**Crop-spraying drone: product brief**

**Who and why**
- Contract sprayers treat small, wet or steep plots where a tractor does damage. They run their own fleets and pay for every repair.
- They need an electric multirotor drone that carries liquid and sprays it at ultra-low volume.

**Work**
- Payload: 5 kg of liquid.
- Empties a full tank in 7 minutes or less.
- Droplets adjustable in flight from 120 to 220 µm.
- Swath of at least 2.5 m.
- Hovers for 10 minutes with a full tank, with 20% of the charge left.
- Hover power: 1,400 W.

**Must fit**
- The fleet's packs: 22.2 V, 16 Ah, 180 x 76 x 62 mm, 1.95 kg.
- A trailer bay 1.75 m square and 0.55 m high.
- One person lifts it: at most 9 kg with pack and empty tank.

**Safety**
- Lands under control, fully loaded, after losing one motor.
- Takes level landings at 1.5 m/s, fully loaded.
- All drives can be cut off by hand from outside, without tools.
- On a lost radio link it stops spraying and flies home.

**Upkeep**
- Chemicals are filled and rinsed out away from the electronics.
- A motor, propeller or spray outlet is changed in the field in 15 minutes with hand tools.
- A bent frame member is replaced by itself.

**Environment**
- Sun, dust, wet crops and drifting spray; 0 to 40 °C.

**Business**
- 500 a year.
- Build cost of at most €1,500 without the pack.

---

**What has to be lifted**

The liquid weighs 5 kg and the pack 1.95 kg. My target for the dry craft with its pack is 7.0 kg, so 12.0 kg at take-off. The frame is where this can slip. Its tubes and plates come to about 1.6 kg in aluminium, and carbon would save some 0.7 kg of that. For the €1,500 aim I begin with aluminium. I therefore expect to end 0.7 kg over that target, and size rotors and legs for 12.7 kg, or 125 N.

**How many rotors survive a dead motor**

Six rotors would suit the trailer bay well. At 1.75 m across they could be 566 mm in diameter, with more disc area than eight. But with alternating senses, six balance after a failure only if the opposite rotor stops too, and then nothing is left to correct one way.

With eight, I take 28 N as the most that each gives. After one failure the two neighbours and the two side rotors run at 28 N, the opposite one at 23 N and the other two at 12 N. Lift, tilt and yaw then balance at 158 N against 125 N. Eight it is.

The motors stand on a radius of 575 mm with 414 mm propellers. Neighbouring motors are 440 mm apart, which leaves 26 mm between tips. The span is 1,564 mm, so the arms needn't fold, and I save eight hinges that would wear.

In hover a rotor gives 15 N at 4,750 rpm for 0.29 N m. At 12.7 kg that becomes 0.30 N m, against the motor's rated 0.35. Full thrust takes 0.54 N m against a peak of 0.65, so after a failure the pilot lands at once. The motors are stock 40 mm outrunners, driving directly, each ordered with two rubber-sealed 4 x 11 x 4 ball bearings.

**A frame that comes apart arm by arm**

A welded or bonded hub would be light, but one bent arm would scrap it. Instead, two 1.52 mm plates sandwich the arm clamps. Each arm is a plain 15.9 mm tube in two clamps, at radii of 74 and 126 mm, and a spring pin sets its roll and length. The speed controller's inboard plugs pass through the arm's grommet, so an arm slides off its leads once its clamps are loosened, the tape at the grommet is cut, and its pin and any leg bolts are out.

The same extruded section, sawn and drilled, makes 50 half clamps and eight motor saddles per craft. That is 25,000 half clamps a year, which pays for a profile.

The legs hang from the four diagonal arms at a radius of 290 mm. A landing at 1.5 m/s puts 14.3 J into four legs, 3.6 J each. The hollow rubber foot gives about 60 N/mm and the arm about 68, together 32 N/mm. The peak is then some 510 N per leg. From the leg to the clamp's middle is 164 mm, and a 1.6 mm wall has a section modulus of 233 mm³: 510 x 164 / 233 = 359 MPa. Aluminium 7075-T6 yields near 500. The other four arms carry no leg. Full thrust gives 28 N x 449 mm / 150 mm³ = 84 MPa, and motor, mount and tube, worth 0.3 kg at the tip, pull with 47 N at that landing's 16 g, or 141 MPa. Even doubled by the shock that is below yield, so a 0.9 mm wall is enough. The hub sinks 16 mm in that landing, and the tank hangs 34 mm above the ground.

**A tank that leaves the craft**

A fixed tank with a filler lid brings concentrate close to the boards. I hang a blown HDPE bottle by its neck instead. It unscrews from a cap under the frame, and is filled and rinsed elsewhere. The neck is 66 mm across, with two turns of thread at 6 mm pitch. A soft gasket seals it, and a small thumb screw behind the thread stops it from unwinding. The suction elbow pulls out of an O-ring.

The landing peak is 2,040 N on 12.7 kg, or 16 g, so the full tank pulls with about 880 N. Its cap is bolted to a 3.04 mm carrier plate on four posts. Taken as a beam between them, the plate sees about 120 MPa at its windows.

**Droplets without pressure**

With hydraulic nozzles, pressure sets both flow and droplet size. A spinning disc separates them: speed sets the size. For a 42 mm disc, d = 3.8/ω x √(σ/ρD) gives 105 µm at 10,000 rpm and 262 µm at 4,000, with σ at 0.035 N/m.

The pump works at 0.4 bar. The anti-drip valve takes 0.2, and the rest drives 0.41 l/min through each 1.5 mm restrictor. Flinging that off takes 0.0068 kg/s x 1,047 rad/s x 0.021² = 0.003 N m, against the motor's rated 0.005. Brushed 12 V motors do this and keep the cost down. A 1 l/min diaphragm pump feeds both heads.

The heads hang from a 964 mm boom, about 0.9 m apart, inside the wash of the two side rotors, which carries the spray down. Each hangs on two friction pivots, so it gives way sideways when it catches, though not fore and aft. A catch that way needs a joint that yields, or a sum for lug and boom. Pins in arc slots stop both pivots before the hose is drawn tight.

**Supply, leads and cover**

Full throttle on all rotors takes 0.54 N m x 681 rad/s x 8 / 0.8 = 3.7 kW, about 170 A, so the main sockets are 200 A types. The board's terminals are rated 85 A, so their heat in such bursts has to be tested. The plus lead runs through an arming plug under the rear of the hub. Pulling it kills every drive with the cover on.

A round board between the plates shares the supply out to eight plugs, which are reached through a bay under the battery tray. Supply and throttle leads run inside the arms. Hoses and motor leads for the heads run inside the boom. The satellite antenna with its compass stands on a mast, away from the heavy currents, and the bought flight controller handles the return home.

The cover is vacuum formed from ASA and held by four thumb screws. At 500 a year, one forming tool costs far less than an injection mould of that size.

**Putting it together**

Studs, standoffs and nuts are pressed into the plates. Clamps and lower plate are stacked on the upper plate's studs, then the arms go in, are pinned and tightened. Motors on their saddles follow. The carrier with boom, pump and neck cap is built aside and screwed to its posts. Heads, legs, tank, avionics, propellers, battery and cover come next, and the arming plug last. A motor comes off with four clamp screws and one plug, a propeller with two screws.

**Check**

The model that follows still lacks the changes called for above and below, and isn't released until they are settled.

- Payload 5 kg: met; 5 litres leave about half a litre of air.
- Tank empty in 7 minutes: 6.1 by the restrictors; to be tested.
- Droplets of 120 to 220 µm: 105 to 262 calculated; to be tested.
- Swath 2.5 m: to be tested.
- Hover power 1,400 W: missed by 9%, 1.53 kW at 12.7 kg with 80% drive efficiency. At 12.0 kg it would be 1.40 kW, with nothing to spare for a carrier that comes off. That is the price of aluminium. Carbon tubes and plates, with bonded instead of pressed-in fasteners, and propellers a tenth larger on longer arms, 1.71 m across with the same gaps, would take 1.40 / 1.1 = 1.27 kW. They must be priced, and the landing worked out again for them; if they break the €1,500, will the buyer accept 1.53 kW?
- Ten minutes: 284 Wh / 1.53 kW = 11.1 minutes; to be tested.
- Pack: met at its nominal 180 mm; it lies between lips 181 mm apart, so the fleet's packs must be measured for tolerance and swelling.
- Trailer bay: met, 1,564 mm across and 466 mm high, against 1,750 and 550.
- 9 kg dry: met, about 7.7 kg, though over my own target of 7.0.
- One motor lost: 158 N against 125; to be tested.
- Landing at 1.5 m/s: to be tested. The arms see 359 MPa, below yield, but the tank's neck under 880 N is unproven; its thread and shoulder have to be worked out.
- Cut-off from outside: met with the rotors at rest. The plug lies inside the ring of propellers, so turning rotors are first stopped with a guarded switch on the radio, before anyone reaches in. With the link lost, the flight controller is set to stop them by itself after landing; to be tested. Should both fail, nobody can safely reach the plug, so it needs a pull that works from outside the ring.
- Lost link: to be tested.
- Filling and rinsing away from the electronics: met for the tank; missed for pump, hoses and heads, which are rinsed on the craft. The carrier must come off together with them, by hand, and the leads of pump and disc motors need a plug outside the cover for that; the added weight and its hold in a landing have to be worked out.
- Field repairs in 15 minutes: to be tested. Single arms: met, as are single legs, which are only clamped, and the boom, though its hoses and leads must be drawn out and threaded anew.
- Environment: to be tested. With only shielded bearings in the motors, spray and dust would shorten their life, so they are ordered with rubber-sealed ones of the same size, whose extra drag has to be measured.
- Cost: not costed; quotes are needed before release. Aluminium stock, one clamp profile, the blown tank, the formed cover and stock motors serve it.

Other weak spots: a landing on two feet at 1.5 m/s takes the arms just past their yield, so the leg arms need a thicker wall or softer feet. Each head's hose loop is only about 1 mm longer than its inward stops need, and must be lengthened. The neck gasket is also the tank's only stop, so its wear must be watched, and a time for changing it set by test.

design.py (build123d, millimetres) builds the pieces and their assembly, and ends with product, the parts list, where each made piece names the folder of its shop programs. Its other words: bodies: what moves as one, the first standing still; joins: how the copies of a body hold; joints: a tree, each at 0 in the pose drawn; stops: copies that meet at the end of a range; cables: drawn only; order: each copy with the way it comes from, and how far; show: about six seconds of the product at work; carries: the load of its use; yearly: how many are made in a year; spec: the ratings, loads, sizes and flows of such a product; drives: what moves each axis; tools: tool points with their payload; balances: it walks, flies, swims or balances. Part 1 of 4:

FILE: design.py
"""Eight-rotor crop sprayer with a hung bottle tank and two spinning-disc heads on a cross boom."""

from functools import cache
from math import asin, ceil, cos, degrees, radians, sin, tan

from build123d import *


ARMS = 8
ARM_Z = 320
MOTOR_R = 575
TUBE_D, TUBE_WALL = 15.875, 0.9
LEG_ARM_WALL = 1.6  # with the feet's buffers, 360 MPa in a level landing at 1.5 m/s
TUBE_R = TUBE_D / 2
PIN_D, ROOT_PIN_L, SHORT_PIN_L = 3, 20, 6  # spring pins set each arm's roll and length in its inner clamp, and its saddle upright
ARM_ROOT = 66
WIRE_HOLE_R, WIRE_HOLE_D = 447, 10.5  # the arm's leads come out under the collar
CLAMP_W, CLAMP_H, CLAMP_L, CLAMP_GAP, CLAMP_EDGE = 28, 10.5, 14, 0.3, 0.8
CLAMP_BOLT_Y, CLAMP_HOLE, STUD_HOLE = 11, 3.2, 3
INNER_CLAMP_R, OUTER_CLAMP_R = 74, 126
THIN, THICK, HEAVY = 1.52, 1.9, 3.04  # sheet stock
PLATE_R = 139
LOWER_Z = ARM_Z - CLAMP_H - THIN
UPPER_Z = ARM_Z + CLAMP_H
DECK_Z = UPPER_Z + THIN
WINDOW_R, WINDOW_D, LEAD_WINDOWS = 118, 18, (22.5, 112.5, 247.5)  # for the leads of sprayer, antenna and lamp
GROMMET_D, GROMMET_BORE, GROMMET_LIP, LINING = 22, 15, 1.2, 0.6  # grommets in plates, and the wall of those in tubes
BAY_R, DRAIN_D = 62, 34  # eight-sided electronics bay above, drain below
M3_HOLE, M4_HOLE, CLINCH_HOLE = 3.4, 4.5, 4.2
STANDOFF_L = 6
EAR_W, EAR_R = 16, 155.5

# ---- Motor mounts, motors and propellers
SADDLE_IN, SADDLE_OUT = 24, 15
SADDLE_CLAMPS = (-17, 0)
SADDLE_BORE, SADDLE_FLOOR = 6.35, 2.5
MOTOR_D, MOTOR_H, MOTOR_BASE_D, MOTOR_BASE_H = 45, 27, 42, 4
MOTOR_PCD = 25  # the usual four M3 of a 40 mm outrunner
STATOR_D, STATOR_Z, STATOR_H, SLOTS, POLES = 40, 6.3, 14, 24, 22
BELL_Z, RING_Z, AIR_GAP = 22.5, 4.5, 0.25
SHAFT_D, BEARING_D, BEARING_W, BEARING_TUBE_D = 4, 11, 4, 15  # 694-2RS
BEARING_Z = (2, STATOR_Z + STATOR_H - BEARING_W)
PROP_R, PROP_HUB_D, PROP_HUB_H, PROP_EDGE = 207, 24, 3.6, 0.8
PROP_SCREWS, PROP_PILOT, PROP_CAP_D = 12, 4.1, 23  # the usual propeller seat: 4 mm pilot, two M3 at 12
# Blade stations: radius, chord, pitch angle, thickness, and the leading edge's y and z
BLADE = [(6, 18, 0, 3, 9, 1.8), (20, 19, 3, 3.2, 9, 2), (38, 29, 15, 3.2, 12, 2.6), (60, 40, 19, 3.2, 15, 3), (90, 40, 14, 2.9, 15, 3),
         (125, 34, 10, 2.5, 13, 3.2), (160, 27, 8, 2.1, 10, 3.4), (188, 19, 7, 1.7, 6.5, 3.6), (PROP_R, 8, 6, 1.4, 0, 3.6)]
PROP_HEADINGS = (0, 28, 0, 127, 74, 0, 30, 0)
ESC_R, ESC_L, ESC_W, ESC_H = 520, 55, 25, 13
ESC_PORT_DEEP, ESC_PORT_DROP, PLUG_PROUD = 7, 8, 3  # the speed controller's sockets
BULLET_D, BULLET_Y, THROTTLE_PLUG, PHASE_PLUG = 4.6, 7, (5.8, 4.5), (18, 6.6)  # each inboard plug passes the arm's grommet
WRAP_R, WRAP_PITCH, WRAP_W, WRAP_TURNS, WRAP_T = 461, 14, 9.5, 6, 1
TIE_R, TIE_W, TIE_T = (507, 529), 3.6, 0.9
COLLAR_W, COLLAR_T, COLLAR_DROP = 11, 3.5, 11

# ---- Legs
LEG_R, LEG_TOP = 290, 10  # the leg ends this far under the arm's axis
TEE_L, TEE_DROP, TEE_WALL, TEE_HOOP, TEE_HOOP_PITCH = 50, 52, 2.2, 7, 20
TEE_FLANGE_W, TEE_FLANGE_T, TEE_SKIRT = 35, 3.4, 9
TEE_SCREW_X, TEE_SCREW_Z, TEE_BOSS, TEE_PILOT = 13.5, (-16, -46), 7, 2.4
CROSS_HOLE, CROSS_SEAT = 3.1, 11.2  # a bolt through each outer hoop and the arm shuts the tee and keeps the leg upright
FOOT_D, FOOT_H, FOOT_FLOOR, PLUG_HEAD = 20, 39, 4, 1.2
BUFFER_H, BUFFER_BORE = 16, 10  # hollow rubber under the leg's end, about 60 N/mm
LEG_Z = BUFFER_H + PLUG_HEAD

# ---- Canopy
CANOPY_Z, CANOPY_WALL, CANOPY_TRIM_R = 303, 1.5, 152.5
DOME = [(0, 110), (80, 105.3), (125, 86), (146.6, 43)]  # tangent arcs from the crown outward
DOME_SKIRT = 55
RIDGE_TOP, RIDGE_SWEEP_R, RIDGE = 118, 260, [(-62, -13), (0, 1), (62, -13)]
SHOULDER_X, SHOULDER_TOP, SHOULDER_SWEEP_R, SHOULDER = 88, 110, 130, [(-34, -8), (0, 1.6), (15, -15)]
ARCH_ROUND = (13.5, 10, 26.5, 8.5)  # half width at the rim and at the top, height, corner
ARCH_FLAT = (19.5, 16.5, DECK_Z - CANOPY_Z, 4)
TAB_W, TAB_END, TAB_BLEND = 22, 163, 8.5

# ---- Battery and avionics
BATTERY = (76, 180, 62)
TRAY_Z = UPPER_Z + STANDOFF_L
TRAY_W, TRAY_L, TRAY_SCREWS = 88, 176, (90, 164)
LIP_W, LIP_H, LIP_PLAY, LIP_BEND, BATTERY_PAD = 30, 13, 0.5, 2, (66, 170, 1)  # a lip at each end of the pack, and a rubber pad under it
BATTERY_Z = TRAY_Z + THIN + BATTERY_PAD[2]
STRAP_Y, STRAP_W, STRAP_T = 45, 20, 1
SPRAY_AT, SPRAY_BOARD, SPRAY_SCREWS, BAY_CORNER = (86, -16), (46, 100), (38, 46), 4
CONTROL_AT, DAMPER_PLATE, DAMPERS = (-86, 0), (52, 64), (38, 50)
DAMPER_D, DAMPER_H, DAMPER_WALL, DAMPER_NECK, DAMPER_LIP = 12, 11, 0.8, 6, 9  # four hollow balls of 0.5 N/mm under 62 g: 29 Hz, against rotors at 79 Hz and more
CONTROLLER = (51, 38, 15)
RECEIVER, RECEIVER_AT = (36, 22, 11), (-88, -56)
AERIAL_R, AERIAL_D, AERIAL_L, AERIAL_HOLE, AERIAL_ANGLES = 133, 2.5, 50, 4, LEAD_WINDOWS[1:]  # the receiver's two aerials hang under the plates, front and back
BOARD_T = 1.6
PDB_R, PDB_SCREW_R, PDB_Z = 45, 25, LOWER_Z + STANDOFF_L
XT30_W, XT30_H, XT30_IN, XT30_PLUG_L, XT30_PINS, XT30_HOLE = 10.2, 5.2, 32, 11, 5, 1.9  # AMASS XT30
THROTTLE_R, FEED_PADS, SIGNAL_PLUG, AUX_PLUG = 38, (15, 7), (-14, 1), (16, -11)  # where leads meet each board
TERMINAL, TERMINAL_PINS, TERMINAL_HOLE = (10, 10, 6), 4.435, 1.85  # REDCUBE M5
RING_LUG_T, RING_LUG_D, RING_LUG_REACH = 1.5, 7, 18
SPRAY_PLUGS = {"supply": (-17, -33), "control": (-18.5, 12), "left": (18, -14), "right": (18, 10), "pump": (18, 33.5)}
PLUG_GRIP = 0.06  # sprung contacts
MAIN_ANGLE, MAIN_R, MAIN_BODY, MAIN_SCREWS, MAIN_FLANGE = 67.5, 124, (13.6, 25.6), 36, 2.5  # the pack's socket looks up, and a like one for the arming plug looks down
MAIN_BACK, MAIN_FRONT, MAIN_PINS = 10, 8, 12

# ---- Antenna and lamp
MAST_Y, MAST_D, MAST_TOP = 184, 4, 458
SOCKET_D, SOCKET_FLANGE, SOCKET_H, SOCKET_BORE = 30, 2.5, 12, 4.1
SOCKET = [(SOCKET_D / 2, 0), (SOCKET_D / 2, SOCKET_FLANGE), (7, SOCKET_FLANGE), (3.8, SOCKET_H)]
PUCK_D, PUCK_H = 46, 8
LAMP, LAMP_Y, LAMP_Z = (25, 8, 25), 178, 295
LAMP_WINDOW, LAMP_GLAND = 18, 3
BRACKET_W, BRACKET_IN, BRACKET_DROP, BRACKET_BEND = 30, 120, 22, 2

# ---- Carrier, boom and pump
CARRIER_R, CARRIER_TOP = 114, 271
CARRIER_Z = CARRIER_TOP - HEAVY
CARRIER_WINDOW_D, CARRIER_WINDOWS = 48, [(-73, 42), (-73, -42), (73, 42), (73, -42), (0, -82)]
POSTS, POST_D, POST_TAP = (96, 180), 7, 8
POST_L = LOWER_Z - CARRIER_TOP
BOOM_D, BOOM_WALL, BOOM_L = 12.7, 1, 964
BOOM_CLAMP_X, BOOM_CLAMP_W, BOOM_CLAMP_L, BOOM_BOLT_Y = 100, 25, 6, 9.5
BOOM_Z = CARRIER_TOP + CLAMP_H
BOOM_SLOT_L, BOOM_SLOT_W, BOOM_HOLE_X, BOOM_HOLE_D = 44, 9.4, 40, 7  # at the back, where it bends least: a slot for the hose tee and two holes for leads
PUMP_AT, PUMP_D, PUMP_PORT, PUMP_END = (0, 70), 27, 24, 52
PUMP_FOOT, PUMP_FOOT_X, PUMP_SCREWS, PAD_T = (14, 44, 1.5), 18, 36, 1.5
PUMP_Z = CARRIER_TOP + PAD_T + PUMP_D / 2 + 0.5
HOSE_D, HOSE_BORE, BARB_D, BARB_RIDGE, BARB_TIP, BARB_BORE, TEE_ARM = 8, 5, 6, 6.5, 5, 3.5, 17
HOSE_RISE, LEAD_D, LEAD_DROP, LEAD_APART = 0.85, 1.4, 4, 1.6  # in the boom the hose lies over the two leads
HOSE_STRETCHED = BARB_D - 0.3  # a hose's bore where a barb opens it
HOSE_GRIP, CLIP_FROM_TIP, CLIP_W, CLIP_T, CLIP_SQUEEZE = 10, 6.5, 5, 0.5, 0.2  # how far a hose goes onto a barb, and its ear clip

# ---- Tank
TANK_Z, TANK_W, TANK_H, TANK_WALL = 34, 168, 188, 2
TANK_DEPTH = 222  # 5 litres stand 21 mm under the top, and leave half a litre of air
TANK_CROWN, TANK_CORNER, TANK_SHOULDER, TANK_HEEL = 360, 51, 44, 14
VALLEY_AT, VALLEY_SLOPES, VALLEY_R, VALLEY_BLEND = (10, 12), (33, 17), 40, 8
NECK_D, NECK_TOP, NECK_BLEND = 66, 252.4, 1
NECK_PITCH, NECK_TURNS, THREAD_Z, THREAD_H, THREAD_CREST, THREAD_FLANK = 6, 2, 237.5, 2, 1.4, 20  # a trapezoidal bottle thread that overlaps the cap's by 1.7
THREAD_DIP = 0.4  # the blown wall follows the thread a little way
LOCK_TURN, LOCK_LEAD = 90, 2.6  # once the tank has turned square to the boom, the lock screw goes in at the back, behind the thread's lower end
THREAD_TURN = LOCK_TURN + LOCK_LEAD
CREST_L, CREST_W, CREST_TOP, CREST_EDGE = 132, 33, 225.5, 5
PORT_X, PORT_D, PORT_PITCH, PORT_TOP, PORT_BORE = 50, 16, 1.5, 235.5, 10.5
SPUD_D, SPUD_FLANGE, SPUD_PILOT = 19, 1.5, 13.5  # the two small necks are spun on
TICKS, TICK_Z, TICK_PITCH, TICK_X = 5, 80, 20, (70, 80)
CAP_D, CAP_Z, CAP_TOP, CAP_ROOF = 75, 232, 258, 3
NECK_PLAY, GROOVE_TIP, CAP_RELIEF = 0.3, 2, 6
CAP_CREST, CAP_ROOT = NECK_D / 2 + NECK_PLAY, NECK_D / 2 + THREAD_H + NECK_PLAY
NECK_BOLT_R, NECK_RING_D, NECK_RING_BORE, NECK_WASHER = 23.5, 58, 36, (9, 4.3, 0.8)
LOCK_L, INSERT_D, INSERT_L = 6, 4, 3  # the lock screw bears on the neck and bars the thread's way out; it hangs on its cord while the tank is filled
NECK_GASKET_D, NECK_GASKET_T, NECK_SQUEEZED = 68, 3, 2.6  # the backing ring keeps it in the cap and seals the bolt holes with it
# The gasket is of 40 Shore A, and is the tank's only stop: the neck's faced rim squeezes it with 110 N, and the tank screws home with about 3 N m.
NECK_RING_Z = CAP_TOP - CAP_ROOF - NECK_SQUEEZED - THIN
PORT_GASKET, PORT_SQUEEZED, PORT_FLANGE = (14.2, 10.2, 1), 0.8, 4.5
PORT_SEAT = PORT_TOP + PORT_SQUEEZED
NUT_D, NUT_H, NUT_TAP, NUT_ROOF, NUT_HOLE, NUT_RIBS = 19.5, 13.5, 11, 2.2, 11.5, 12
BREATHER = [(4.4, -8), (5, -7.4), (5, 0), (7.1, 0), (7.1, PORT_FLANGE), (3, PORT_FLANGE), (3, 9.5), (5.5, 14), (5.5, 15.5)]
BREATHER_BORE, BREATHER_JET, BREATHER_STEP = 3, 1, 9.5
VENT_D, VENT_L = 6, 7  # a rubber valve in the breather lets air in, holds liquid back and relieves by itself, so the knob isn't pulled
STEM = [(BARB_TIP / 2, -17), (BARB_RIDGE / 2, -14), (BARB_D / 2, -13), (BARB_D / 2, -6), (4.4, -6), (5, -5.4), (5, 0), (7.1, 0), (7.1, PORT_FLANGE), (5.5, PORT_FLANGE), (5.5, 8.5)]
STEM_SOCKET, SOCKET_PLAY = 8, 0.1
CORD, STEM_GROOVE_D, STEM_GROOVE_W, STEM_GROOVE_Z = 1, 7.6, 1.3, 4  # the elbow plugs into an O-ring 6 x 1, and is pulled out to fill the tank
ELBOW_RISE, ELBOW_REACH = 5, 17
DIP_END, STRAINER_D, STRAINER_H = 52, 10, 13
RING_D, RING_WIRE, RING_AT, RING_LEAN, RING_TURN = 27, 1.6, (-63, -89, 204), 55, -43

# ---- Hangers and spray heads; a head's origin is the middle of its flange's underside, +x outboard
LUG_X, LUG_T, LUG_HEAD, LUG_EAR, LUG_W, LUG_DROP, LUG_SLIT, LUG_SCREW_Y = 477, 10, 9, 13.5, 10, 29, 1.6, 10
HANGER_L, HANGER_TOP_W, HANGER_TOP, HANGER_FOOT_W, HANGER_FOOT = 65, 28, 18, 20, 10
PIVOT_HOLE, WASHER_T = 3.2, 0.5
FRICTION_D, FRICTION_T, FRICTION_SQUEEZED = 16, 1, 0.8  # two rubber washers hold each pivot with about 1.2 N m, four times what weight and hose ask
BOSS_POCKET = (6.6, 10.6)  # a ring cored out of each face of the head's boss
STOP_R, STOP_D, STOP_L, STOP_SLOT, TILT_LIMIT = 12, 4, 12, 4.6, 30  # a pin in an arc slot of the rear hanger
SWING_MIDDLE, TILT_MIDDLE = -10, -15  # both ranges lie mostly outward of plumb, so that the hose's loop is never drawn tight
SWING_PIN = (STOP_R * sin(radians(SWING_MIDDLE)), STOP_R * cos(radians(SWING_MIDDLE)) - LUG_DROP)
HANGER_SWING, HEAD_TILT = (8, 17), (1, 8)  # right and left, inward from plumb
HEAD_PIVOT = (8.5, 68)
TILT_PIN = (HEAD_PIVOT[0] - STOP_R * sin(radians(TILT_MIDDLE)), HEAD_PIVOT[1] + STOP_R * cos(radians(TILT_MIDDLE)))
BARREL = [(27.5, 0), (27.5, 2), (18, 4.5), (17.7, 15), (15.7, 15.5), (15.4, 38), (12.9, 38), (12.7, 51.4), (12.1, 52)]
END_THREAD, END_PITCH, END_TOP, END_TAP = 27, 1, 6, 8.5
SPANNER_HOLES, SPANNER_D, SPANNER_DEEP = 20, 2.5, 3  # for a pin spanner
END_RING_D, END_SEAT_D, END_SEAT_H = 25.5, 27.2, 1.6  # an O-ring 25.5 x 1 in the relief of the end cap's thread
BARREL_BORE = [(6.9, 52), (7.1, 35), (12.4, 35), (13, END_TOP + 3), (13.1, END_SEAT_H), (END_SEAT_D / 2, END_SEAT_H), (END_SEAT_D / 2, 0.3), (END_SEAT_D / 2 + 0.3, 0)]
FEED_WINDOW = (15.9, 25, 7)
HOOD = [(13, 38), (15.6, 38), (15.6, 54), (0, 55.5), (0, 52), (12.8, 52)]
HOOD_SCREWS, HOOD_SIDE_SCREW, HOOD_PAD, HOOD_PILOT, HOOD_CLEAR = (41.5, 49), 45, 16, 2.3, 3.1
WEB, WEB_T = [(-12, 53), (-6, 78), (2, 81), (20, 80), (40, 73.5), (50, 60), (38, 41), (31, 38), (14, 38), (14, 53)], 4
LEAD_HOLE, LEAD_HOLE_AT = 2.6, (3.5, 3.8)
CUP_AT, CUP_ANGLE = (61, 68), 32  # the cup's origin is the middle of its lid's top
CUP = [(21, -4.2), (20.9, -6.7), (17.3, -7.4), (17, -14), (16.4, -14.3), (16.2, -20), (15.8, -20.3), (15.7, -27), (10, -27.8), (9.6, -34)]
EAR, EAR_HOLE = [CUP[-1], (9.3, -39)], 10.2  # the cup stands on an ear of the bracket, and the nozzle screws it down
KEY_R, KEY_Z, KEY_T = (14, 19), (-6.5, -26), 1.8  # two ribs that straddle the web
LID_THREAD, LID_PITCH, LID_TAP, NOZZLE_THREAD, NOZZLE_PITCH, CUP_LEDGE = 28, 1.5, 12.3, 10, 1, -28
CUP_MOUTH = CUP[0][1] - 2  # a plain lead-in over the thread
CUP_BORE = [(14.3, CUP[0][1]), (14.2, CUP_MOUTH), (13.4, CUP_MOUTH), (13.25, -16.5), (13.05, -24.5), (6.7, -24.9), (6.6, CUP_LEDGE), (4.6, CUP_LEDGE), (4.5, CUP[-1][1])]
LID_D, LID_T, LID_BARB, LID_PLUG, LID_GRIP = 47, 3, 21, 12, 12
LID_SPOUT = [(4.4, 7), (3.6, 8.5), (3.2, 9.5), (3.2, 12), (3.6, 13), (3.2, 15.5), (3.2, 17), (3.6, 18), (3, LID_BARB)]
CUP_GASKET = (39, 28.2, 1.5)
SEAT_GASKET, SEAT_SQUEEZED, RESTRICTOR = (13, 6, 1.5), 1.2, (12.6, 1.5, 1)  # a gasket at each end of the check valve, so that nothing passes valve or restrictor by
RELIEF, RELIEF_DEEP = {1: 1.6, 1.5: 2.5}, 0.7  # a thread's relief: width by pitch, and depth in pitches
LEAD_IN, MOUTH = 0.6, 0.3  # chamfers of spigots and of bores
NOZZLE_SEAT = EAR[-1][1]
NOZZLE = [(7, NOZZLE_SEAT), (7, -49), (3, -53), (3, -73), (2, -79.5)]
NOZZLE_BORE, NOZZLE_JET, NOZZLE_STEP = 3.5, 2, -61
END_FLANGE_D, END_FLANGE_T, SEAL_D, SEAL_T, END_BORE = 29, 2.5, 8, 2.5, 4
CAN_D, CAN_L, CAN_SCREWS, CAN_HOLE, CAN_BOSS, CAN_BOSS_H, DISC_SHAFT, DISC_FLAT = 24.4, 27, 17, 2.9, 7, 1.5, 3, 1.1  # the face of a 24 mm can motor
TAB, TAB_PITCH, MOTOR_PLUG = (2.8, 0.5, 5), 6, (5, 10, 11)  # the plug goes on through the barrel's neck once the end cap is home
SET_COLLAR_D, SET_COLLAR_L, SET_SCREW_D, SET_SCREW_L = 7, 5, 2, 2.5  # the disc's shoulder; its screw stands on the flat, against the flat's end
DISC_R, DISC_RIM, DISC_FOOT_R, DISC_FOOT, DISC_WALL, DISC_HUB, DISC_TEETH = 21, -2, 12, -17, 1.6, -9, 36

ON_Z = (Align.CENTER, Align.CENTER, Align.MIN)
UNDER_Z = (Align.CENTER, Align.CENTER, Align.MAX)
FLIP = Rot(180, 0, 0)
SECTOR = 360 / ARMS


def half_section(points):
    """Half the section of a round piece, as (radius, height)."""
    with BuildSketch(Plane.XZ) as section:
        Polygon(*points, align=None)
    return section.sketch


def filled(outline):
    """The half section of a round piece that is solid from its outline to the axis."""
    return half_section([(0, outline[0][1]), *outline, (0, outline[-1][1])])


def threaded_end(d, pitch, tip, shoulder):
    """The outline of a turned thread from its chamfered tip down to the relief at its shoulder."""
    r, root, relief = d / 2, d / 2 - RELIEF_DEEP * pitch, shoulder + RELIEF[pitch]
    return [(r - LEAD_IN, tip), (r, tip - LEAD_IN), (r, relief), (root, relief), (root, shoulder)]


def ring(outside, bore, height):
    with BuildPart() as part:
        Cylinder(outside / 2, height, align=ON_Z)
        Cylinder(bore / 2, height, align=ON_Z, mode=Mode.SUBTRACT)
    return part.part


def o_ring(bore):
    with BuildPart() as part:
        Torus((bore + CORD) / 2, CORD / 2)
    return part.part


# ---------------------------------------------------------------- Frame
def centre_outline(bolt_hole):
    """What both centre plates share: the rim, the clamp holes, the way for each root pin's punch, and a socket's seat."""
    with BuildSketch() as sketch:
        Circle(PLATE_R)
        for radius in (INNER_CLAMP_R, OUTER_CLAMP_R):
            with PolarLocations(radius, ARMS), GridLocations(0, 2 * CLAMP_BOLT_Y, 1, 2):
                Circle(bolt_hole / 2, mode=Mode.SUBTRACT)
        with PolarLocations(INNER_CLAMP_R, ARMS):
            Circle(M4_HOLE / 2, mode=Mode.SUBTRACT)
        with PolarLocations(MAIN_R, 1, MAIN_ANGLE):
            RectangleRounded(MAIN_BODY[0] + 0.6, MAIN_BODY[1] + 0.6, 1, mode=Mode.SUBTRACT)
            with GridLocations(0, MAIN_SCREWS, 1, 2):
                Circle(CLINCH_HOLE / 2, mode=Mode.SUBTRACT)
    return sketch.sketch


def make_lower_plate():
    with BuildPart() as part:
        with BuildSketch():
            add(centre_outline(M3_HOLE))
            Circle(DRAIN_D / 2, mode=Mode.SUBTRACT)
            with PolarLocations(WINDOW_R, ARMS - 1, MAIN_ANGLE + SECTOR, 360 - SECTOR):
                Circle(WINDOW_D / 2, mode=Mode.SUBTRACT)
            for angle in AERIAL_ANGLES:
                with PolarLocations(AERIAL_R, 1, angle):
                    Circle(AERIAL_HOLE / 2, mode=Mode.SUBTRACT)
            with PolarLocations(PDB_SCREW_R, 4, SECTOR / 2):
                Circle(CLINCH_HOLE / 2, mode=Mode.SUBTRACT)
            with GridLocations(*POSTS, 2, 2):
                Circle(M3_HOLE / 2, mode=Mode.SUBTRACT)
        extrude(amount=THIN)
    return part.part


def make_upper_plate():
    with BuildPart() as part:
        with BuildSketch():
            add(centre_outline(STUD_HOLE))
            with PolarLocations(EAR_R - EAR_W / 2 - 3, 4):
                RectangleRounded(2 * EAR_W + 2, EAR_W, 5)
            with BuildSketch(mode=Mode.SUBTRACT) as bay:
                RegularPolygon(BAY_R, ARMS, rotation=SECTOR / 2)
                fillet(bay.vertices(), 6)
            for angle in LEAD_WINDOWS:
                with PolarLocations(WINDOW_R, 1, angle):
                    Circle(WINDOW_D / 2, mode=Mode.SUBTRACT)
            with PolarLocations(EAR_R, 4):
                Circle(CLINCH_HOLE / 2, mode=Mode.SUBTRACT)
            with GridLocations(*TRAY_SCREWS, 2, 2):
                Circle(CLINCH_HOLE / 2, mode=Mode.SUBTRACT)
            with Locations(SPRAY_AT), GridLocations(*SPRAY_SCREWS, 2, 3):
                Circle(CLINCH_HOLE / 2, mode=Mode.SUBTRACT)
            with Locations(CONTROL_AT), GridLocations(*DAMPERS, 2, 2):
                Circle(DAMPER_NECK / 2, mode=Mode.SUBTRACT)
        extrude(amount=THIN)
    return part.part


def make_plate_grommet():
    with BuildPart() as part:
        bore, seat, lip, top = GROMMET_BORE / 2, WINDOW_D / 2, GROMMET_D / 2, THIN + GROMMET_LIP
        revolve(half_section([(bore, -GROMMET_LIP), (lip, -GROMMET_LIP), (lip, 0), (seat, 0), (seat, THIN), (lip, THIN), (lip, top), (bore, top)]), Axis.Z)
    return part.part


def clamp_section(width, bore):
    """Half a split clamp, across a tube that lies along X."""
    with BuildSketch(Plane.YZ) as section:
        with Locations((0, CLAMP_GAP)):
            Rectangle(width, CLAMP_H - CLAMP_GAP, align=(Align.CENTER, Align.MIN))
        fillet(section.vertices(), CLAMP_EDGE)
        Circle(bore / 2, mode=Mode.SUBTRACT)
    return section.sketch


def make_half_clamp():
    with BuildPart() as part:
        extrude(clamp_section(CLAMP_W, TUBE_D), CLAMP_L / 2, both=True)
        with Locations(Pos(0, 0, CLAMP_H), Pos(0, 0, CLAMP_GAP) * FLIP), GridLocations(0, 2 * CLAMP_BOLT_Y, 1, 2):
            CounterSinkHole(M3_HOLE / 2, M3_HOLE / 2 + MOUTH, counter_sink_angle=90)
        Hole(PIN_D / 2)
    return part.part


def make_saddle():
    """A longer cut of the clamp profile: the motor is screwed to its back, two half clamps draw it onto the arm."""
    with BuildPart() as part:
        section = clamp_section(CLAMP_W, TUBE_D)
        extrude(section, SADDLE_OUT, dir=(1, 0, 0))
        extrude(section, SADDLE_IN, dir=(-1, 0, 0))
        with Locations(*[(x, 0) for x in SADDLE_CLAMPS]), GridLocations(0, 2 * CLAMP_BOLT_Y, 1, 2):
            Hole(3 / 2)
        with PolarLocations(MOTOR_PCD / 2, 4, 45):
            Hole(M3_HOLE / 2)
            Cylinder(SADDLE_BORE / 2, CLAMP_H - SADDLE_FLOOR, align=ON_Z, mode=Mode.SUBTRACT)
        with Locations((SADDLE_CLAMPS[0], 0)):
            Hole(PIN_D / 2)
    return part.part


def tube_section(diameter, wall, plane):
    with BuildSketch(plane) as section:
        Circle(diameter / 2)
        Circle(diameter / 2 - wall, mode=Mode.SUBTRACT)
    return section.sketch


ARM_L = MOTOR_R + SADDLE_OUT - ARM_ROOT
LEG_L = ARM_Z - LEG_TOP - LEG_Z


def arm_with(wall):
    with BuildPart() as part:
        extrude(tube_section(TUBE_D, wall, Plane.YZ), ARM_L)
        with Locations((WIRE_HOLE_R - ARM_ROOT, 0, 0)):
            Cylinder(WIRE_HOLE_D / 2, TUBE_D, align=UNDER_Z, mode=Mode.SUBTRACT)
        with Locations((INNER_CLAMP_R - ARM_ROOT, 0, 0)):
            Hole(PIN_D / 2)
        with Locations((MOTOR_R + SADDLE_CLAMPS[0] - ARM_ROOT, 0, 0)):
            Cylinder(PIN_D / 2, TUBE_D, align=ON_Z, mode=Mode.SUBTRACT)
    return part.part


def make_arm():
    return arm_with(TUBE_WALL)


def make_leg_arm():
    with BuildPart() as part:
        add(arm_with(LEG_ARM_WALL))
        with Locations((LEG_R - ARM_ROOT, 0, 0)), GridLocations(2 * TEE_HOOP_PITCH, 0, 2, 1):
            Cylinder(CROSS_HOLE / 2, 2 * TUBE_D, rotation=(90, 0, 0), mode=Mode.SUBTRACT)
    return part.part


def tube_grommet(diameter, wall, hole):
    """Lines a hole toward +z in a tube along X, with a lip on either side of the wall."""
    with BuildPart() as part:
        extrude(tube_section(diameter + 2 * LINING, wall + 2 * LINING, Plane.YZ), hole, both=True)
        Cylinder(hole / 2 + LINING, diameter, align=ON_Z, mode=Mode.INTERSECT)
        with BuildPart(mode=Mode.SUBTRACT):
            extrude(tube_section(diameter, wall, Plane.YZ), hole, both=True)
            Cylinder(hole / 2, diameter, align=ON_Z, mode=Mode.SUBTRACT)
        Cylinder(hole / 2 - LINING, diameter, align=ON_Z, mode=Mode.SUBTRACT)
    return part.part


def make_arm_grommet(wall=TUBE_WALL):
    return tube_grommet(TUBE_D, wall, WIRE_HOLE_D)


def bung(diameter, wall):
    """The half section of a rubber stopper for a tube's end, with a barb that is squeezed in the bore."""
    seat = diameter / 2 - wall
    return filled([(seat - 0.2, -6), (seat + 0.25, -4), (seat + 0.05, -4), (seat + 0.05, 0), (diameter / 2, 0), (diameter / 2, 0.8)])


def make_arm_bush(wall=TUBE_WALL):
    """Keeps the leads off the edge of the arm's root."""
    with BuildPart() as part:
        revolve(bung(TUBE_D, wall), Axis.Z)
        Hole(TUBE_R - wall - 1)
    return part.part


def make_tube_plug(wall=TUBE_WALL):
    """Shuts the end of an arm or leg; its ribs are drawn as the bore squeezes them."""
    with BuildPart() as part:
        grip = TUBE_R - wall + 0.02
        ribs = [p for z in (-8, -5, -2) for p in ((grip - 1, z - 1), (grip, z), (grip, z + 0.6), (grip - 1, z + 0.6))]
        revolve(half_section([(grip - 2, 0), (grip - 2, ribs[0][1]), *ribs, (grip - 1, 0), (TUBE_R, 0), (TUBE_R, 0.6), (TUBE_R - 1, PLUG_HEAD), (0, PLUG_HEAD), (0, 0)]), Axis.Z)
    return part.part


def make_leg():
    with BuildPart() as part:
        extrude(tube_section(TUBE_D, TUBE_WALL, Plane.XY), LEG_L)
    return part.part


def make_leg_tee():
    """One of two like halves, on +y, that two bolts draw shut round the arm (along X), and four screws round the leg (down Z)."""
    with BuildPart() as part:
        outside = TUBE_R + TEE_WALL
        Cylinder(outside - 0.4, TEE_L, rotation=(0, 90, 0))
        with GridLocations(TEE_HOOP_PITCH, 0, 3, 1):
            Cylinder(outside + 0.6, TEE_HOOP, rotation=(0, 90, 0))
        revolve(filled([(TUBE_R + 1.4, -TEE_DROP - TEE_SKIRT), (TUBE_R + 1.4, -TEE_DROP), (outside + 0.3, -TEE_DROP + 1), (outside + 0.3, -1)]), Axis.Z)
        with BuildSketch(Plane.XZ.offset(-CLAMP_GAP / 2)):
            with Locations((0, -TEE_DROP / 2 - 1)):
                RectangleRounded(TEE_FLANGE_W, TEE_DROP - 3, 3)
        extrude(amount=CLAMP_GAP / 2 - TEE_FLANGE_T, taper=2)
        with BuildSketch(Plane.XZ.offset(-1)), Locations(*[(TEE_SCREW_X, z) for z in TEE_SCREW_Z]):
            Circle(3.4)
        extrude(amount=1 - TEE_BOSS, taper=2)
        with BuildSketch(Plane.XZ.offset(-TUBE_R)), GridLocations(2 * TEE_HOOP_PITCH, 0, 2, 1):
            Circle(TEE_HOOP / 2 - 0.2)
        extrude(amount=TUBE_R - CROSS_SEAT, taper=2)
        split(bisect_by=Plane.XZ.offset(-CLAMP_GAP), keep=Keep.BOTTOM)
        Cylinder(TUBE_R, TEE_L, rotation=(0, 90, 0), mode=Mode.SUBTRACT)
        revolve(filled([(TUBE_R, -TEE_DROP - TEE_SKIRT), (TUBE_R, -LEG_TOP), (TUBE_R - 1.2, -LEG_TOP), (TUBE_R - 1.2, 0)]), Axis.Z, mode=Mode.SUBTRACT)
        with Locations(Plane.XZ), GridLocations(2 * TEE_HOOP_PITCH, 0, 2, 1):
            Hole(CROSS_HOLE / 2)
        for x, diameter in ((TEE_SCREW_X, TEE_PILOT), (-TEE_SCREW_X, CLAMP_HOLE)):
            with Locations(Plane.XZ), Locations(*[(x, z) for z in TEE_SCREW_Z]):
                Hole(diameter / 2)
    return part.part


def make_foot():
    with BuildPart() as part:
        Cone(FOOT_D / 2 - 0.2, FOOT_D / 2 + 0.2, FOOT_H, align=ON_Z)
        fillet(part.edges().sort_by(Axis.Z)[0], 2)
        with Locations((0, 0, FOOT_FLOOR)):
            Cylinder(BUFFER_BORE / 2, FOOT_H, align=ON_Z, mode=Mode.SUBTRACT)
        with Locations((0, 0, BUFFER_H)):
            Cylinder(TUBE_R - 0.2, FOOT_H, align=ON_Z, mode=Mode.SUBTRACT)  # stretched onto the leg
        chamfer(part.edges().group_by(Axis.Z)[-1], LEAD_IN)
    return part.part


# ---------------------------------------------------------------- Canopy
def crest_section(points, radius, inset):
    """A roof shape with a round top, for a rib of the canopy."""
    with BuildSketch() as section:
        depth = min(z for _, z in points) - 12
        Polygon((points[0][0], depth), (points[-1][0], depth), *points[::-1], align=None)
        fillet(section.vertices().sort_by(Axis.Y)[-1], radius)
        if inset:
            offset(amount=-inset, kind=Kind.INTERSECTION)
    return section.sketch


@cache
def canopy_body(inset, reach):
    """Dome, ribs and arches as one solid, inset from the outside; the arches run out to reach."""
    with BuildPart() as part:
        with BuildSketch(Plane.XZ):
            with BuildLine():
                heading, start = Vector(1, 0), Vector(DOME[0])
                for point in DOME[1:]:
                    outer = TangentArc(start, point, tangent=heading, mode=Mode.PRIVATE)
                    inward = [way.rotate(Axis.Z, -90) * inset for way in (heading, outer % 1)]
                    edge = TangentArc(start + inward[0], Vector(point) + inward[1], tangent=heading)
                    heading, start = outer % 1, Vector(point)
                hem = edge @ 1 + heading * DOME_SKIRT
                Polyline(edge @ 1, hem, (0, hem.Y), (0, DOME[0][1] - inset))
            make_face()
        revolve(axis=Axis.Z)
        ribs = [(0, RIDGE_TOP, RIDGE_SWEEP_R, RIDGE, 40, 23)]
        ribs += [(side * SHOULDER_X, SHOULDER_TOP, SHOULDER_SWEEP_R, [(side * x, z) for x, z in SHOULDER][::side], 5, 30) for side in (1, -1)]
        for x, top, sweep_r, points, radius, half_angle in ribs:
            hinge = Axis((0, 0, top - sweep_r), (1, 0, 0))
            section = (Pos(x, 0, top) * (Plane.XZ * crest_section(points, radius, inset))).rotate(hinge, -half_angle)
            revolve(section, hinge, 2 * half_angle)
        for k in range(ARMS):
            foot, top, height, corner = ARCH_ROUND if k % 2 else ARCH_FLAT
            grow = CANOPY_WALL - inset
            with BuildSketch(Plane.YZ.rotated((0, 0, k * SECTOR)).offset(PLATE_R)) as arch:
                below = foot + (foot - top) * 8 / height
                Polygon((-below, -8), (below, -8), (top, height), (-top, height), align=None)
                fillet(arch.vertices().group_by(Axis.Y)[-1], corner)
                if grow:
                    offset(amount=grow)
            extrude(amount=reach - PLATE_R)
    return part.part


def canopy_trim():
    """The routed edge: a round lip with a tab over each of the four screws."""
    with BuildSketch() as sketch:
        Circle(CANOPY_TRIM_R)
        with PolarLocations(TAB_END - TAB_W / 2, 4):
            Circle(TAB_W / 2)
        fillet([v for v in sketch.vertices() if abs(Vector(v).length - CANOPY_TRIM_R) < 0.01], TAB_BLEND)
    return sketch.sketch


def make_canopy():
    with BuildPart() as part:
        add(canopy_body(0, TAB_END + 2))
        Cylinder(TAB_END + 1, CANOPY_WALL, align=ON_Z)
        add(canopy_body(CANOPY_WALL, TAB_END + 5), mode=Mode.SUBTRACT)
        extrude(canopy_trim(), RIDGE_TOP + 5, mode=Mode.INTERSECT)
        with PolarLocations(EAR_R, 4):
            Hole(M3_HOLE / 2)
    return part.part


# ---------------------------------------------------------------- Rotors
def make_motor_base():
    with BuildPart() as part:
        top = STATOR_Z + STATOR_H
        revolve(half_section([(BEARING_D / 2, 0), (MOTOR_BASE_D / 2 - 3, 0), (MOTOR_BASE_D / 2, 2), (MOTOR_BASE_D / 2, MOTOR_BASE_H), (9.5, MOTOR_BASE_H),
                              (9.5, STATOR_Z), (BEARING_TUBE_D / 2, STATOR_Z), (BEARING_TUBE_D / 2, top), (BEARING_D / 2, top), (BEARING_D / 2, BEARING_Z[1]),
                              (4.7, BEARING_Z[1]), (4.7, BEARING_Z[0] + BEARING_W), (BEARING_D / 2, BEARING_Z[0] + BEARING_W)]), Axis.Z)
        with PolarLocations(MOTOR_PCD / 2, 4, 45):
            Hole(3 / 2)
        with BuildSketch():
            for k in range(4):
                SlotArc(Edge.make_circle(17, start_angle=90 * k - 20, end_angle=90 * k + 20), 5.5)
        extrude(amount=MOTOR_BASE_H, mode=Mode.SUBTRACT)
    return part.part


def make_motor_stator():
    """Laminated star with a coil on each tooth."""
    with BuildPart() as part:
        with BuildSketch(Plane.XY.offset(STATOR_Z)):
            Circle(11.5)
            with PolarLocations(0, SLOTS):
                Polygon((11, -0.8), (18.8, -0.8), (18.8, -1.9), (STATOR_D / 2 - 0.1, -1.9), (STATOR_D / 2 - 0.1, 1.9), (18.8, 1.9), (18.8, 0.8), (11, 0.8), align=None)
            Circle(BEARING_TUBE_D / 2, mode=Mode.SUBTRACT)
        extrude(amount=STATOR_H)
        with BuildSketch(Plane.XY.offset(STATOR_Z - 1.4)):
            with PolarLocations(0, SLOTS):
                Polygon((11.2, -1.2), (18.4, -2.1), (18.4, 2.1), (11.2, 1.2), align=None)
        extrude(amount=STATOR_H + 2.8)
    return part.part


def make_motor_bearing():
    return ring(BEARING_D, SHAFT_D, BEARING_W)


def make_motor_magnets():
    """Steel flux ring with its bonded magnets."""
    with BuildPart() as part:
        extrude(tube_section(MOTOR_D, 1, Plane.XY.offset(RING_Z)), BELL_Z - RING_Z)
        with Locations((0, 0, STATOR_Z)), PolarLocations(STATOR_D / 2 + AIR_GAP, POLES):
            Box(1.5, 4.6, STATOR_H, align=(Align.MIN, Align.CENTER, Align.MIN))
    return part.part


def make_motor_bell():
    """Vented top with the propeller seat, and the shaft."""
    with BuildPart() as part:
        shaft, groove, seat = SHAFT_D / 2 - 0.02, BEARING_Z[0] - 0.65, STATOR_Z + STATOR_H
        revolve(filled([(shaft, 0.5), (shaft, groove), (1.6, groove), (1.6, BEARING_Z[0]), (shaft, BEARING_Z[0]), (shaft, seat + 0.05), (3, seat + 0.05), (3, seat + 1),
                        (8.5, seat + 1), (8.5, MOTOR_H - 2), (12, MOTOR_H - 2), (MOTOR_D / 2 - 2.5, BELL_Z), (MOTOR_D / 2, BELL_Z), (MOTOR_D / 2, BELL_Z + 0.8),
                        (17, MOTOR_H - 1.2), (PROP_HUB_D / 2, MOTOR_H), (SHAFT_D / 2, MOTOR_H), (SHAFT_D / 2, MOTOR_H + 4.5), (SHAFT_D / 2 - 0.5, MOTOR_H + 5)]), Axis.Z)
        with PolarLocations(16, 6, 30):
            Hole(3)
        with GridLocations(PROP_SCREWS, 0, 2, 1):
            Hole(3 / 2)
    return part.part


def make_motor_clip():
    with BuildPart() as part:
        extrude(tube_section(7, 1.9, Plane.XY), 0.6)
        Box(4, 2.6, 2, align=(Align.MIN, Align.CENTER, Align.CENTER), mode=Mode.SUBTRACT)
    return part.part


def camber_line(station, hand):
    """Points along the middle of a blade's section from its leading edge back, each with the thickness there."""
    _, chord, angle, thickness, y, z = station
    spots = [(0, PROP_EDGE, 0), (0.12, 0.75 * thickness + 0.2, 0.4), (0.35, thickness, 1), (0.7, 0.75 * thickness + 0.2, 0.75), (1, PROP_EDGE, 0)]
    bow = chord * 0.035 * min(angle / 6, 1)
    return [(hand * (y - f * chord * cos(radians(angle))), z - f * chord * sin(radians(angle)) + bow * lift, t) for f, t, lift in spots]


@cache
def propeller_as_moulded(hand):
    """hand 1 turns anticlockwise seen from above; each propeller is balanced by hand, by sanding the heavier blade."""
    with BuildPart() as part:
        for station in BLADE:
            line = camber_line(station, hand)
            with BuildSketch(Plane.YZ.offset(station[0])):
                with BuildLine():
                    back = Spline([(y, z + t / 2) for y, z, t in line])
                    face = Spline([(y, z - t / 2) for y, z, t in line])
                    Line(back @ 0, face @ 0)
                    Line(back @ 1, face @ 1)
                make_face()
        blade = loft()
        add(blade.rotate(Axis.Z, 180))
        Cone(PROP_HUB_D / 2, PROP_HUB_D / 2 - 0.15, PROP_HUB_H, align=ON_Z)
        with GridLocations(PROP_SCREWS, 0, 2, 1):
            Hole(CLAMP_HOLE / 2)
    return part.part


def make_left_propeller():
    with BuildPart() as part:
        add(propeller_as_moulded(1))
        Hole(PROP_PILOT / 2)
    return part.part


def make_right_propeller():
    with BuildPart() as part:
        add(mirror(make_left_propeller(), Plane.XZ, mode=Mode.PRIVATE))
    return part.part


def make_propeller_cap():
    with BuildPart() as part:
        with BuildSketch():
            Circle(PROP_CAP_D / 2)
            Circle(M4_HOLE / 2, mode=Mode.SUBTRACT)
            with GridLocations(PROP_SCREWS, 0, 2, 1):
                Circle(M3_HOLE / 2, mode=Mode.SUBTRACT)
        extrude(amount=THICK)
    return part.part


ESC_TOP = -TUBE_R - WRAP_T


def make_speed_controller():
    """Sockets for supply and throttle inboard, and for the phases outboard."""
    with BuildPart() as part:
        Box(ESC_L, ESC_W, ESC_H, align=UNDER_Z)
        fillet(part.edges().filter_by(Axis.X), 2.5)
        with BuildSketch(Plane.YZ.offset(-ESC_L / 2)), Locations((0, -ESC_PORT_DROP)):
            Rectangle(*THROTTLE_PLUG)
            with GridLocations(2 * BULLET_Y, 0, 2, 1):
                Circle(BULLET_D / 2)
        extrude(amount=ESC_PORT_DEEP, mode=Mode.SUBTRACT)
        with BuildSketch(Plane.YZ.offset(ESC_L / 2)), Locations((0, -ESC_PORT_DROP)):
            RectangleRounded(*PHASE_PLUG, 2)
        extrude(amount=-ESC_PORT_DEEP, mode=Mode.SUBTRACT)
    return part.part


def make_supply_bullet():
    """The plus one is a pin and the minus one a sleeve, so that they can't be swapped; both are drawn alike"""
    with BuildPart() as part:
        with BuildSketch(Plane.YZ.offset(-PLUG_PROUD)):
            Circle((BULLET_D + PLUG_GRIP) / 2)
        extrude(amount=PLUG_PROUD + ESC_PORT_DEEP)
    return part.part


def make_throttle_plug():
    with BuildPart() as part:
        with BuildSketch(Plane.YZ.offset(-PLUG_PROUD)):
            Rectangle(*[size + PLUG_GRIP for size in THROTTLE_PLUG])
        extrude(amount=PLUG_PROUD + ESC_PORT_DEEP)
    return part.part


def make_phase_plug():
    with BuildPart() as part:
        with BuildSketch(Plane.YZ.offset(PLUG_PROUD)):
            RectangleRounded(*[size + PLUG_GRIP for size in PHASE_PLUG], 2)
        extrude(amount=-PLUG_PROUD - ESC_PORT_DEEP)
    return part.part


def make_spiral_wrap():
    with BuildPart() as part:
        with BuildSketch(Plane.XZ):
            with Locations((TUBE_R + WRAP_T / 2 - 0.03, 0)):  # it springs onto the tube
                Rectangle(WRAP_T + 0.04, WRAP_W)
        sweep(path=Edge.make_helix(WRAP_PITCH, WRAP_PITCH * WRAP_TURNS, TUBE_R), is_frenet=True)
    return part.part


def make_cable_tie():
    """Round the wrapped arm and the speed controller."""
    with BuildPart() as part:
        radius, corner, half = TUBE_R + WRAP_T, 2.5, ESC_W / 2
        with BuildSketch(Plane.YZ, mode=Mode.PRIVATE) as bundle:
            Circle(radius)
            with Locations((0, ESC_TOP - ESC_H / 2)):
                RectangleRounded(ESC_W, ESC_H, corner)
            lean = asin((half - corner - radius + corner) / (corner - ESC_TOP))
            shoulder = [(radius * cos(lean), radius * sin(lean)), (half - corner + corner * cos(lean), ESC_TOP - corner + corner * sin(lean))]
            Polygon(*[(-y, z) for y, z in shoulder], *shoulder[::-1], align=None)
        extrude(offset(bundle.sketch, TIE_T, mode=Mode.PRIVATE) - bundle.sketch, TIE_W / 2, both=True)
        with Locations((0, half + 0.2, ESC_TOP - ESC_H / 2)):
            Box(TIE_W + 1.4, 3, 4.5, align=(Align.CENTER, Align.MIN, Align.CENTER))
    return part.part


def make_collar():
    """Tape wound round the arm and the leads that leave it."""
    with BuildPart() as part:
        with BuildSketch(Plane.YZ):
            with Locations((0, -COLLAR_DROP / 2 + 1)):
                SlotCenterToCenter(COLLAR_DROP - 2, TUBE_D + 2 * COLLAR_T, rotation=90)
                SlotCenterToCenter(COLLAR_DROP - 2, TUBE_D, rotation=90, mode=Mode.SUBTRACT)
        extrude(amount=COLLAR_W / 2, both=True)
    return part.part


# ---------------------------------------------------------------- Battery, boards and avionics
LIP_Y = BATTERY[1] / 2 + LIP_PLAY


def tray_windows():
    with BuildSketch() as sketch:
        with GridLocations(0, 54, 1, 3):
            RectangleRounded(50, 42, 10)
    return sketch.sketch


def tray_floor():
    with BuildSketch() as sketch:
        RectangleRounded(TRAY_W, TRAY_L - 4, 4)
        with GridLocations(0, TRAY_SCREWS[1], 1, 2):
            SlotCenterToCenter(TRAY_SCREWS[0], TRAY_L - TRAY_SCREWS[1])
        with GridLocations(*TRAY_SCREWS, 2, 2):
            Circle(M3_HOLE / 2, mode=Mode.SUBTRACT)
        with GridLocations(BATTERY[0] + 2, 2 * STRAP_Y, 2, 2):
            SlotOverall(STRAP_W + 5, 3, rotation=90, mode=Mode.SUBTRACT)
        add(tray_windows(), mode=Mode.SUBTRACT)
    return sketch.sketch


def make_battery_tray():
    with BuildPart() as part:
        extrude(tray_floor(), THIN)
        with BuildSketch(Plane.YZ) as side:
            root = TRAY_SCREWS[1] / 2
            Polygon((root, 0), (LIP_Y + THIN, 0), (LIP_Y + THIN, LIP_H), (LIP_Y, LIP_H), (LIP_Y, THIN), (root, THIN), align=None)
            fillet(side.vertices().sort_by_distance((LIP_Y + THIN, 0))[0], LIP_BEND + THIN)
            fillet(side.vertices().sort_by_distance((LIP_Y, THIN))[0], LIP_BEND)
            mirror(about=Plane.YZ)
        extrude(amount=LIP_W / 2, both=True)
    return part.part


def make_battery_pad():
    with BuildPart() as part:
        with BuildSketch():
            RectangleRounded(*BATTERY_PAD[:2], 4)
            add(tray_windows(), mode=Mode.SUBTRACT)
        extrude(amount=BATTERY_PAD[2])
    return part.part


def make_battery():
    with BuildPart() as part:
        Box(*BATTERY, align=ON_Z)
        fillet(part.edges(), 5)
    return part.part


def make_battery_strap():
    with BuildPart() as part:
        with BuildSketch(Plane.XZ) as band:
            Rectangle(BATTERY[0], BATTERY_Z + BATTERY[2] - TRAY_Z, align=(Align.CENTER, Align.MIN))
            fillet(band.vertices().group_by(Axis.Y)[-1], 5)
            inside = band.sketch_local
            offset(amount=STRAP_T)
            add(inside, mode=Mode.SUBTRACT)
        extrude(amount=STRAP_W / 2, both=True)
    return part.part


def make_damper_plate():
    with BuildPart() as part:
        with BuildSketch():
            RectangleRounded(*DAMPER_PLATE, BAY_CORNER)
            with GridLocations(*DAMPERS, 2, 2):
                Circle(DAMPER_NECK / 2, mode=Mode.SUBTRACT)
        extrude(amount=THIN)
        Hole(11)
    return part.part


def make_spray_board():
    with BuildPart() as part:
        with BuildSketch():
            RectangleRounded(*SPRAY_BOARD, BAY_CORNER)
            with GridLocations(*SPRAY_SCREWS, 2, 3):
                Circle(CLAMP_HOLE / 2, mode=Mode.SUBTRACT)
        extrude(amount=BOARD_T)
    return part.part


def make_power_board():
    with BuildPart() as part:
        Cylinder(PDB_R, BOARD_T, align=ON_Z)
        with PolarLocations(PDB_SCREW_R, 4, SECTOR / 2):
            Hole(CLAMP_HOLE / 2)
        with PolarLocations(XT30_IN, ARMS), GridLocations(0, XT30_PINS, 1, 2):
            Hole(XT30_HOLE / 2)
        with PolarLocations(FEED_PADS[0], 1, MAIN_ANGLE), GridLocations(0, 2 * FEED_PADS[1], 1, 2), GridLocations(TERMINAL_PINS, TERMINAL_PINS, 3, 3):
            Hole(TERMINAL_HOLE / 2)
    return part.part


def make_board_terminal():
    with BuildPart() as part:
        Box(*TERMINAL, align=ON_Z)
        Hole(5 / 2)
    return part.part


def make_ring_lug():
    """Its crimp barrel points along +x."""
    with BuildPart() as part:
        half = TERMINAL[0] / 2
        with BuildSketch():
            Circle(half)
            Rectangle(2 * half, RING_LUG_D - 1, align=(Align.MIN, Align.CENTER))
            Circle(5.3 / 2, mode=Mode.SUBTRACT)
        extrude(amount=RING_LUG_T)
        with BuildSketch(Plane.YZ.offset(half + 2)), Locations((0, RING_LUG_D / 2 + 0.2)):
            Circle(RING_LUG_D / 2)
        extrude(amount=RING_LUG_REACH - half - 2)
    return part.part

def make_arm_socket():
    with BuildPart() as part:
        Box(PDB_R - XT30_IN, XT30_W, XT30_H, align=(Align.MAX, Align.CENTER, Align.MIN))
        with Locations((0, 0, XT30_H / 2)):
            Box(6, XT30_W - 1.6, XT30_H - 1.6, align=(Align.MAX, Align.CENTER, Align.CENTER), mode=Mode.SUBTRACT)
    return part.part


def make_arm_plug():
    with BuildPart() as part:
        Box(XT30_PLUG_L, XT30_W, XT30_H, align=(Align.MIN, Align.CENTER, Align.MIN))
        with Locations((0, 0, XT30_H / 2)):
            Box(5.8, XT30_W - 1.6 + PLUG_GRIP, XT30_H - 1.6 + PLUG_GRIP, align=(Align.MAX, Align.CENTER, Align.CENTER))
    return part.part


def make_main_socket():
    with BuildPart() as part:
        with BuildSketch(Plane.XY.offset(-MAIN_BACK)):
            RectangleRounded(*MAIN_BODY, 2)
        extrude(amount=MAIN_BACK + MAIN_FRONT)
        with BuildSketch():
            SlotCenterToCenter(MAIN_SCREWS, 9, rotation=90)
        extrude(amount=MAIN_FLANGE)
        with GridLocations(0, MAIN_SCREWS, 1, 2):
            Hole(M3_HOLE / 2)
        with Locations((0, 0, MAIN_FRONT)), GridLocations(0, MAIN_PINS, 1, 2):
            Cylinder(3.5, 12, align=UNDER_Z, mode=Mode.SUBTRACT)
    return part.part


def two_pole_plug(height):
    with BuildPart() as part:
        with BuildSketch():
            RectangleRounded(*MAIN_BODY, 2)
        extrude(amount=height)
        with GridLocations(0, MAIN_PINS, 1, 2):
            Cylinder(3.5 + PLUG_GRIP / 2, 11, align=UNDER_Z)
    return part.part


def make_main_plug():
    return two_pole_plug(24)


def make_arming_plug():
    """Its poles are bridged; a finger pulls it by the eye."""
    with BuildPart() as part:
        add(two_pole_plug(10))
        with BuildSketch(Plane.YZ), Locations((0, 18)):
            Circle(12)
            Circle(8.5, mode=Mode.SUBTRACT)
        extrude(amount=2, both=True)
    return part.part


def make_damper():
    """A hollow ball with a grooved neck at each end, which is drawn through its plate."""
    with BuildPart() as part:
        neck, lip, bore, end = DAMPER_NECK / 2, DAMPER_LIP / 2, DAMPER_NECK / 2 - 1, THIN + GROMMET_LIP
        with BuildSketch(Plane.XZ):
            with BuildLine():
                for z, out in ((0, -1), (DAMPER_H, 1)):
                    Polyline((lip - 0.5, z), (neck, z), (neck, z + out * THIN), (lip, z + out * THIN), (neck, z + out * end), (bore, z + out * end), (bore, z - out * DAMPER_WALL),
                             (lip - 1, z - out * DAMPER_WALL))
                ThreePointArc((lip - 0.5, 0), (DAMPER_D / 2, DAMPER_H / 2), (lip - 0.5, DAMPER_H))
                ThreePointArc((lip - 1, DAMPER_WALL), (DAMPER_D / 2 - DAMPER_WALL, DAMPER_H / 2), (lip - 1, DAMPER_H - DAMPER_WALL))
            make_face()
        revolve(axis=Axis.Z)
    return part.part


def cased(size):
    with BuildPart() as part:
        Box(*size, align=ON_Z)
        fillet(part.edges().filter_by(Axis.Z), 3)
        chamfer(part.edges().group_by(Axis.Z)[-1], 1)
    return part.part


def make_flight_controller():
    with BuildPart() as part:
        add(cased(CONTROLLER))
        with Locations((0, 0, CONTROLLER[2] / 2)), GridLocations(9, CONTROLLER[1], 5, 2):
            Box(7, 2, 6, mode=Mode.SUBTRACT)  # ports
    return part.part


def make_receiver():
    return cased(RECEIVER)


def make_aerial():
    """A whip that hangs by a grooved rubber foot."""
    with BuildPart() as part:
        whip, seat = AERIAL_D / 2, AERIAL_HOLE / 2
        revolve(filled([(whip - 0.5, -AERIAL_L), (whip, 0.5 - AERIAL_L), (whip, -6), (seat + 1.2, -1), (seat + 1.2, 0), (seat, 0), (seat, THIN), (seat + 0.6, THIN),
                        (whip, THIN + 3)]), Axis.Z)
    return part.part


def make_mast():
    with BuildPart() as part:
        Cylinder(MAST_D / 2, MAST_TOP - UPPER_Z, align=ON_Z)
    return part.part


def make_mast_socket():
    """The mast's foot and, upside down, the antenna's table; both are glued on with their bolt holes on one pair of jig pins, which sets the compass's heading."""
    with BuildPart() as part:
        revolve(filled(SOCKET), Axis.Z)
        with Locations((0, 0, SOCKET_H)):
            CounterSinkHole(SOCKET_BORE / 2, SOCKET_BORE / 2 + MOUTH, counter_sink_angle=90)
        with GridLocations(0, 2 * CLAMP_BOLT_Y, 1, 2):
            Hole(CLAMP_HOLE / 2)
    return part.part


def make_antenna():
    with BuildPart() as part:
        radius = PUCK_D / 2
        revolve(filled([(radius - 6, 0), (radius, 2.5), (radius, 5), (radius - 4, PUCK_H - 1), (radius - 14, PUCK_H)]), Axis.Z)
        with GridLocations(0, 2 * CLAMP_BOLT_Y, 1, 2):
            Cylinder(3 / 2, 5, align=ON_Z, mode=Mode.SUBTRACT)
    return part.part


BRACKET_L = LAMP_Y - BRACKET_IN


def make_lamp_bracket():
    """Lies under the lower plate along +x, with its tip folded down."""
    with BuildPart() as part:
        with BuildSketch(Plane.XZ) as side:
            Polygon((0, 0), (0, -THIN), (BRACKET_L - THIN, -THIN), (BRACKET_L - THIN, -BRACKET_DROP), (BRACKET_L, -BRACKET_DROP), (BRACKET_L, 0), align=None)
            fillet(side.vertices().sort_by_distance((BRACKET_L, 0))[0], BRACKET_BEND + THIN)
            fillet(side.vertices().sort_by_distance((BRACKET_L - THIN, -THIN))[0], BRACKET_BEND)
        extrude(amount=BRACKET_W / 2, both=True)
        with Locations((OUTER_CLAMP_R - BRACKET_IN, 0)), GridLocations(0, 2 * CLAMP_BOLT_Y, 1, 2):
            Hole(M3_HOLE / 2)
    return part.part


def make_lamp():
    with BuildPart() as part:
        with BuildSketch(Plane.XZ):
            RectangleRounded(LAMP[0], LAMP[2], 3.5)
        extrude(amount=LAMP[1])
        fillet(part.edges().group_by(Axis.Y)[0], 1.2)
        with BuildSketch(Plane.XZ.offset(LAMP[1])):  # the window lies sunk in its frame
            RectangleRounded(LAMP_WINDOW, LAMP_WINDOW, 2)
        extrude(amount=-0.6, mode=Mode.SUBTRACT)
        with Locations((0, 0.6 - LAMP[1], 0)):
            Cylinder(5, 2, rotation=(90, 0, 0))  # lens
        with Locations((0, -LAMP[1] / 2, -LAMP[2] / 2)):
            Cylinder(2.5, LAMP_GLAND, align=UNDER_Z)
    return part.part


# ---------------------------------------------------------------- Carrier, boom and pump
PUMP_FOOT_AT = (PUMP_AT[0] + PUMP_FOOT_X, PUMP_AT[1])


def make_carrier_plate():
    with BuildPart() as part:
        with BuildSketch():
            Circle(CARRIER_R)
            with Locations(*CARRIER_WINDOWS):
                Circle(CARRIER_WINDOW_D / 2, mode=Mode.SUBTRACT)
            with PolarLocations(NECK_BOLT_R, 4, 45):
                Circle(M4_HOLE / 2, mode=Mode.SUBTRACT)
            with GridLocations(*POSTS, 2, 2):
                Circle(M3_HOLE / 2, mode=Mode.SUBTRACT)
            with GridLocations(2 * BOOM_CLAMP_X, 2 * BOOM_BOLT_Y, 2, 2):
                Circle(M3_HOLE / 2, mode=Mode.SUBTRACT)
            with Locations(PUMP_FOOT_AT), GridLocations(0, PUMP_SCREWS, 1, 2):
                Circle(M3_HOLE / 2, mode=Mode.SUBTRACT)
        extrude(amount=HEAVY)
    return part.part


def make_post():
    with BuildPart() as part:
        Cylinder(POST_D / 2, POST_L, align=ON_Z)
        chamfer(part.edges().filter_by(GeomType.CIRCLE), 0.4)
        with Locations(Pos(0, 0, POST_L), FLIP):
            Hole(3 / 2, POST_TAP)
            Hole(2.5 / 2, POST_TAP + 3)
    return part.part


def make_boom():
    with BuildPart() as part:
        extrude(tube_section(BOOM_D, BOOM_WALL, Plane.YZ), BOOM_L / 2, both=True)
        with BuildSketch(Plane.XZ):
            SlotOverall(BOOM_SLOT_L, BOOM_SLOT_W)
            with GridLocations(2 * BOOM_HOLE_X, 0, 2, 1):
                Circle(BOOM_HOLE_D / 2)
        extrude(amount=-BOOM_D, mode=Mode.SUBTRACT)
    return part.part


def make_boom_grommet():
    return tube_grommet(BOOM_D, BOOM_WALL, BOOM_HOLE_D)
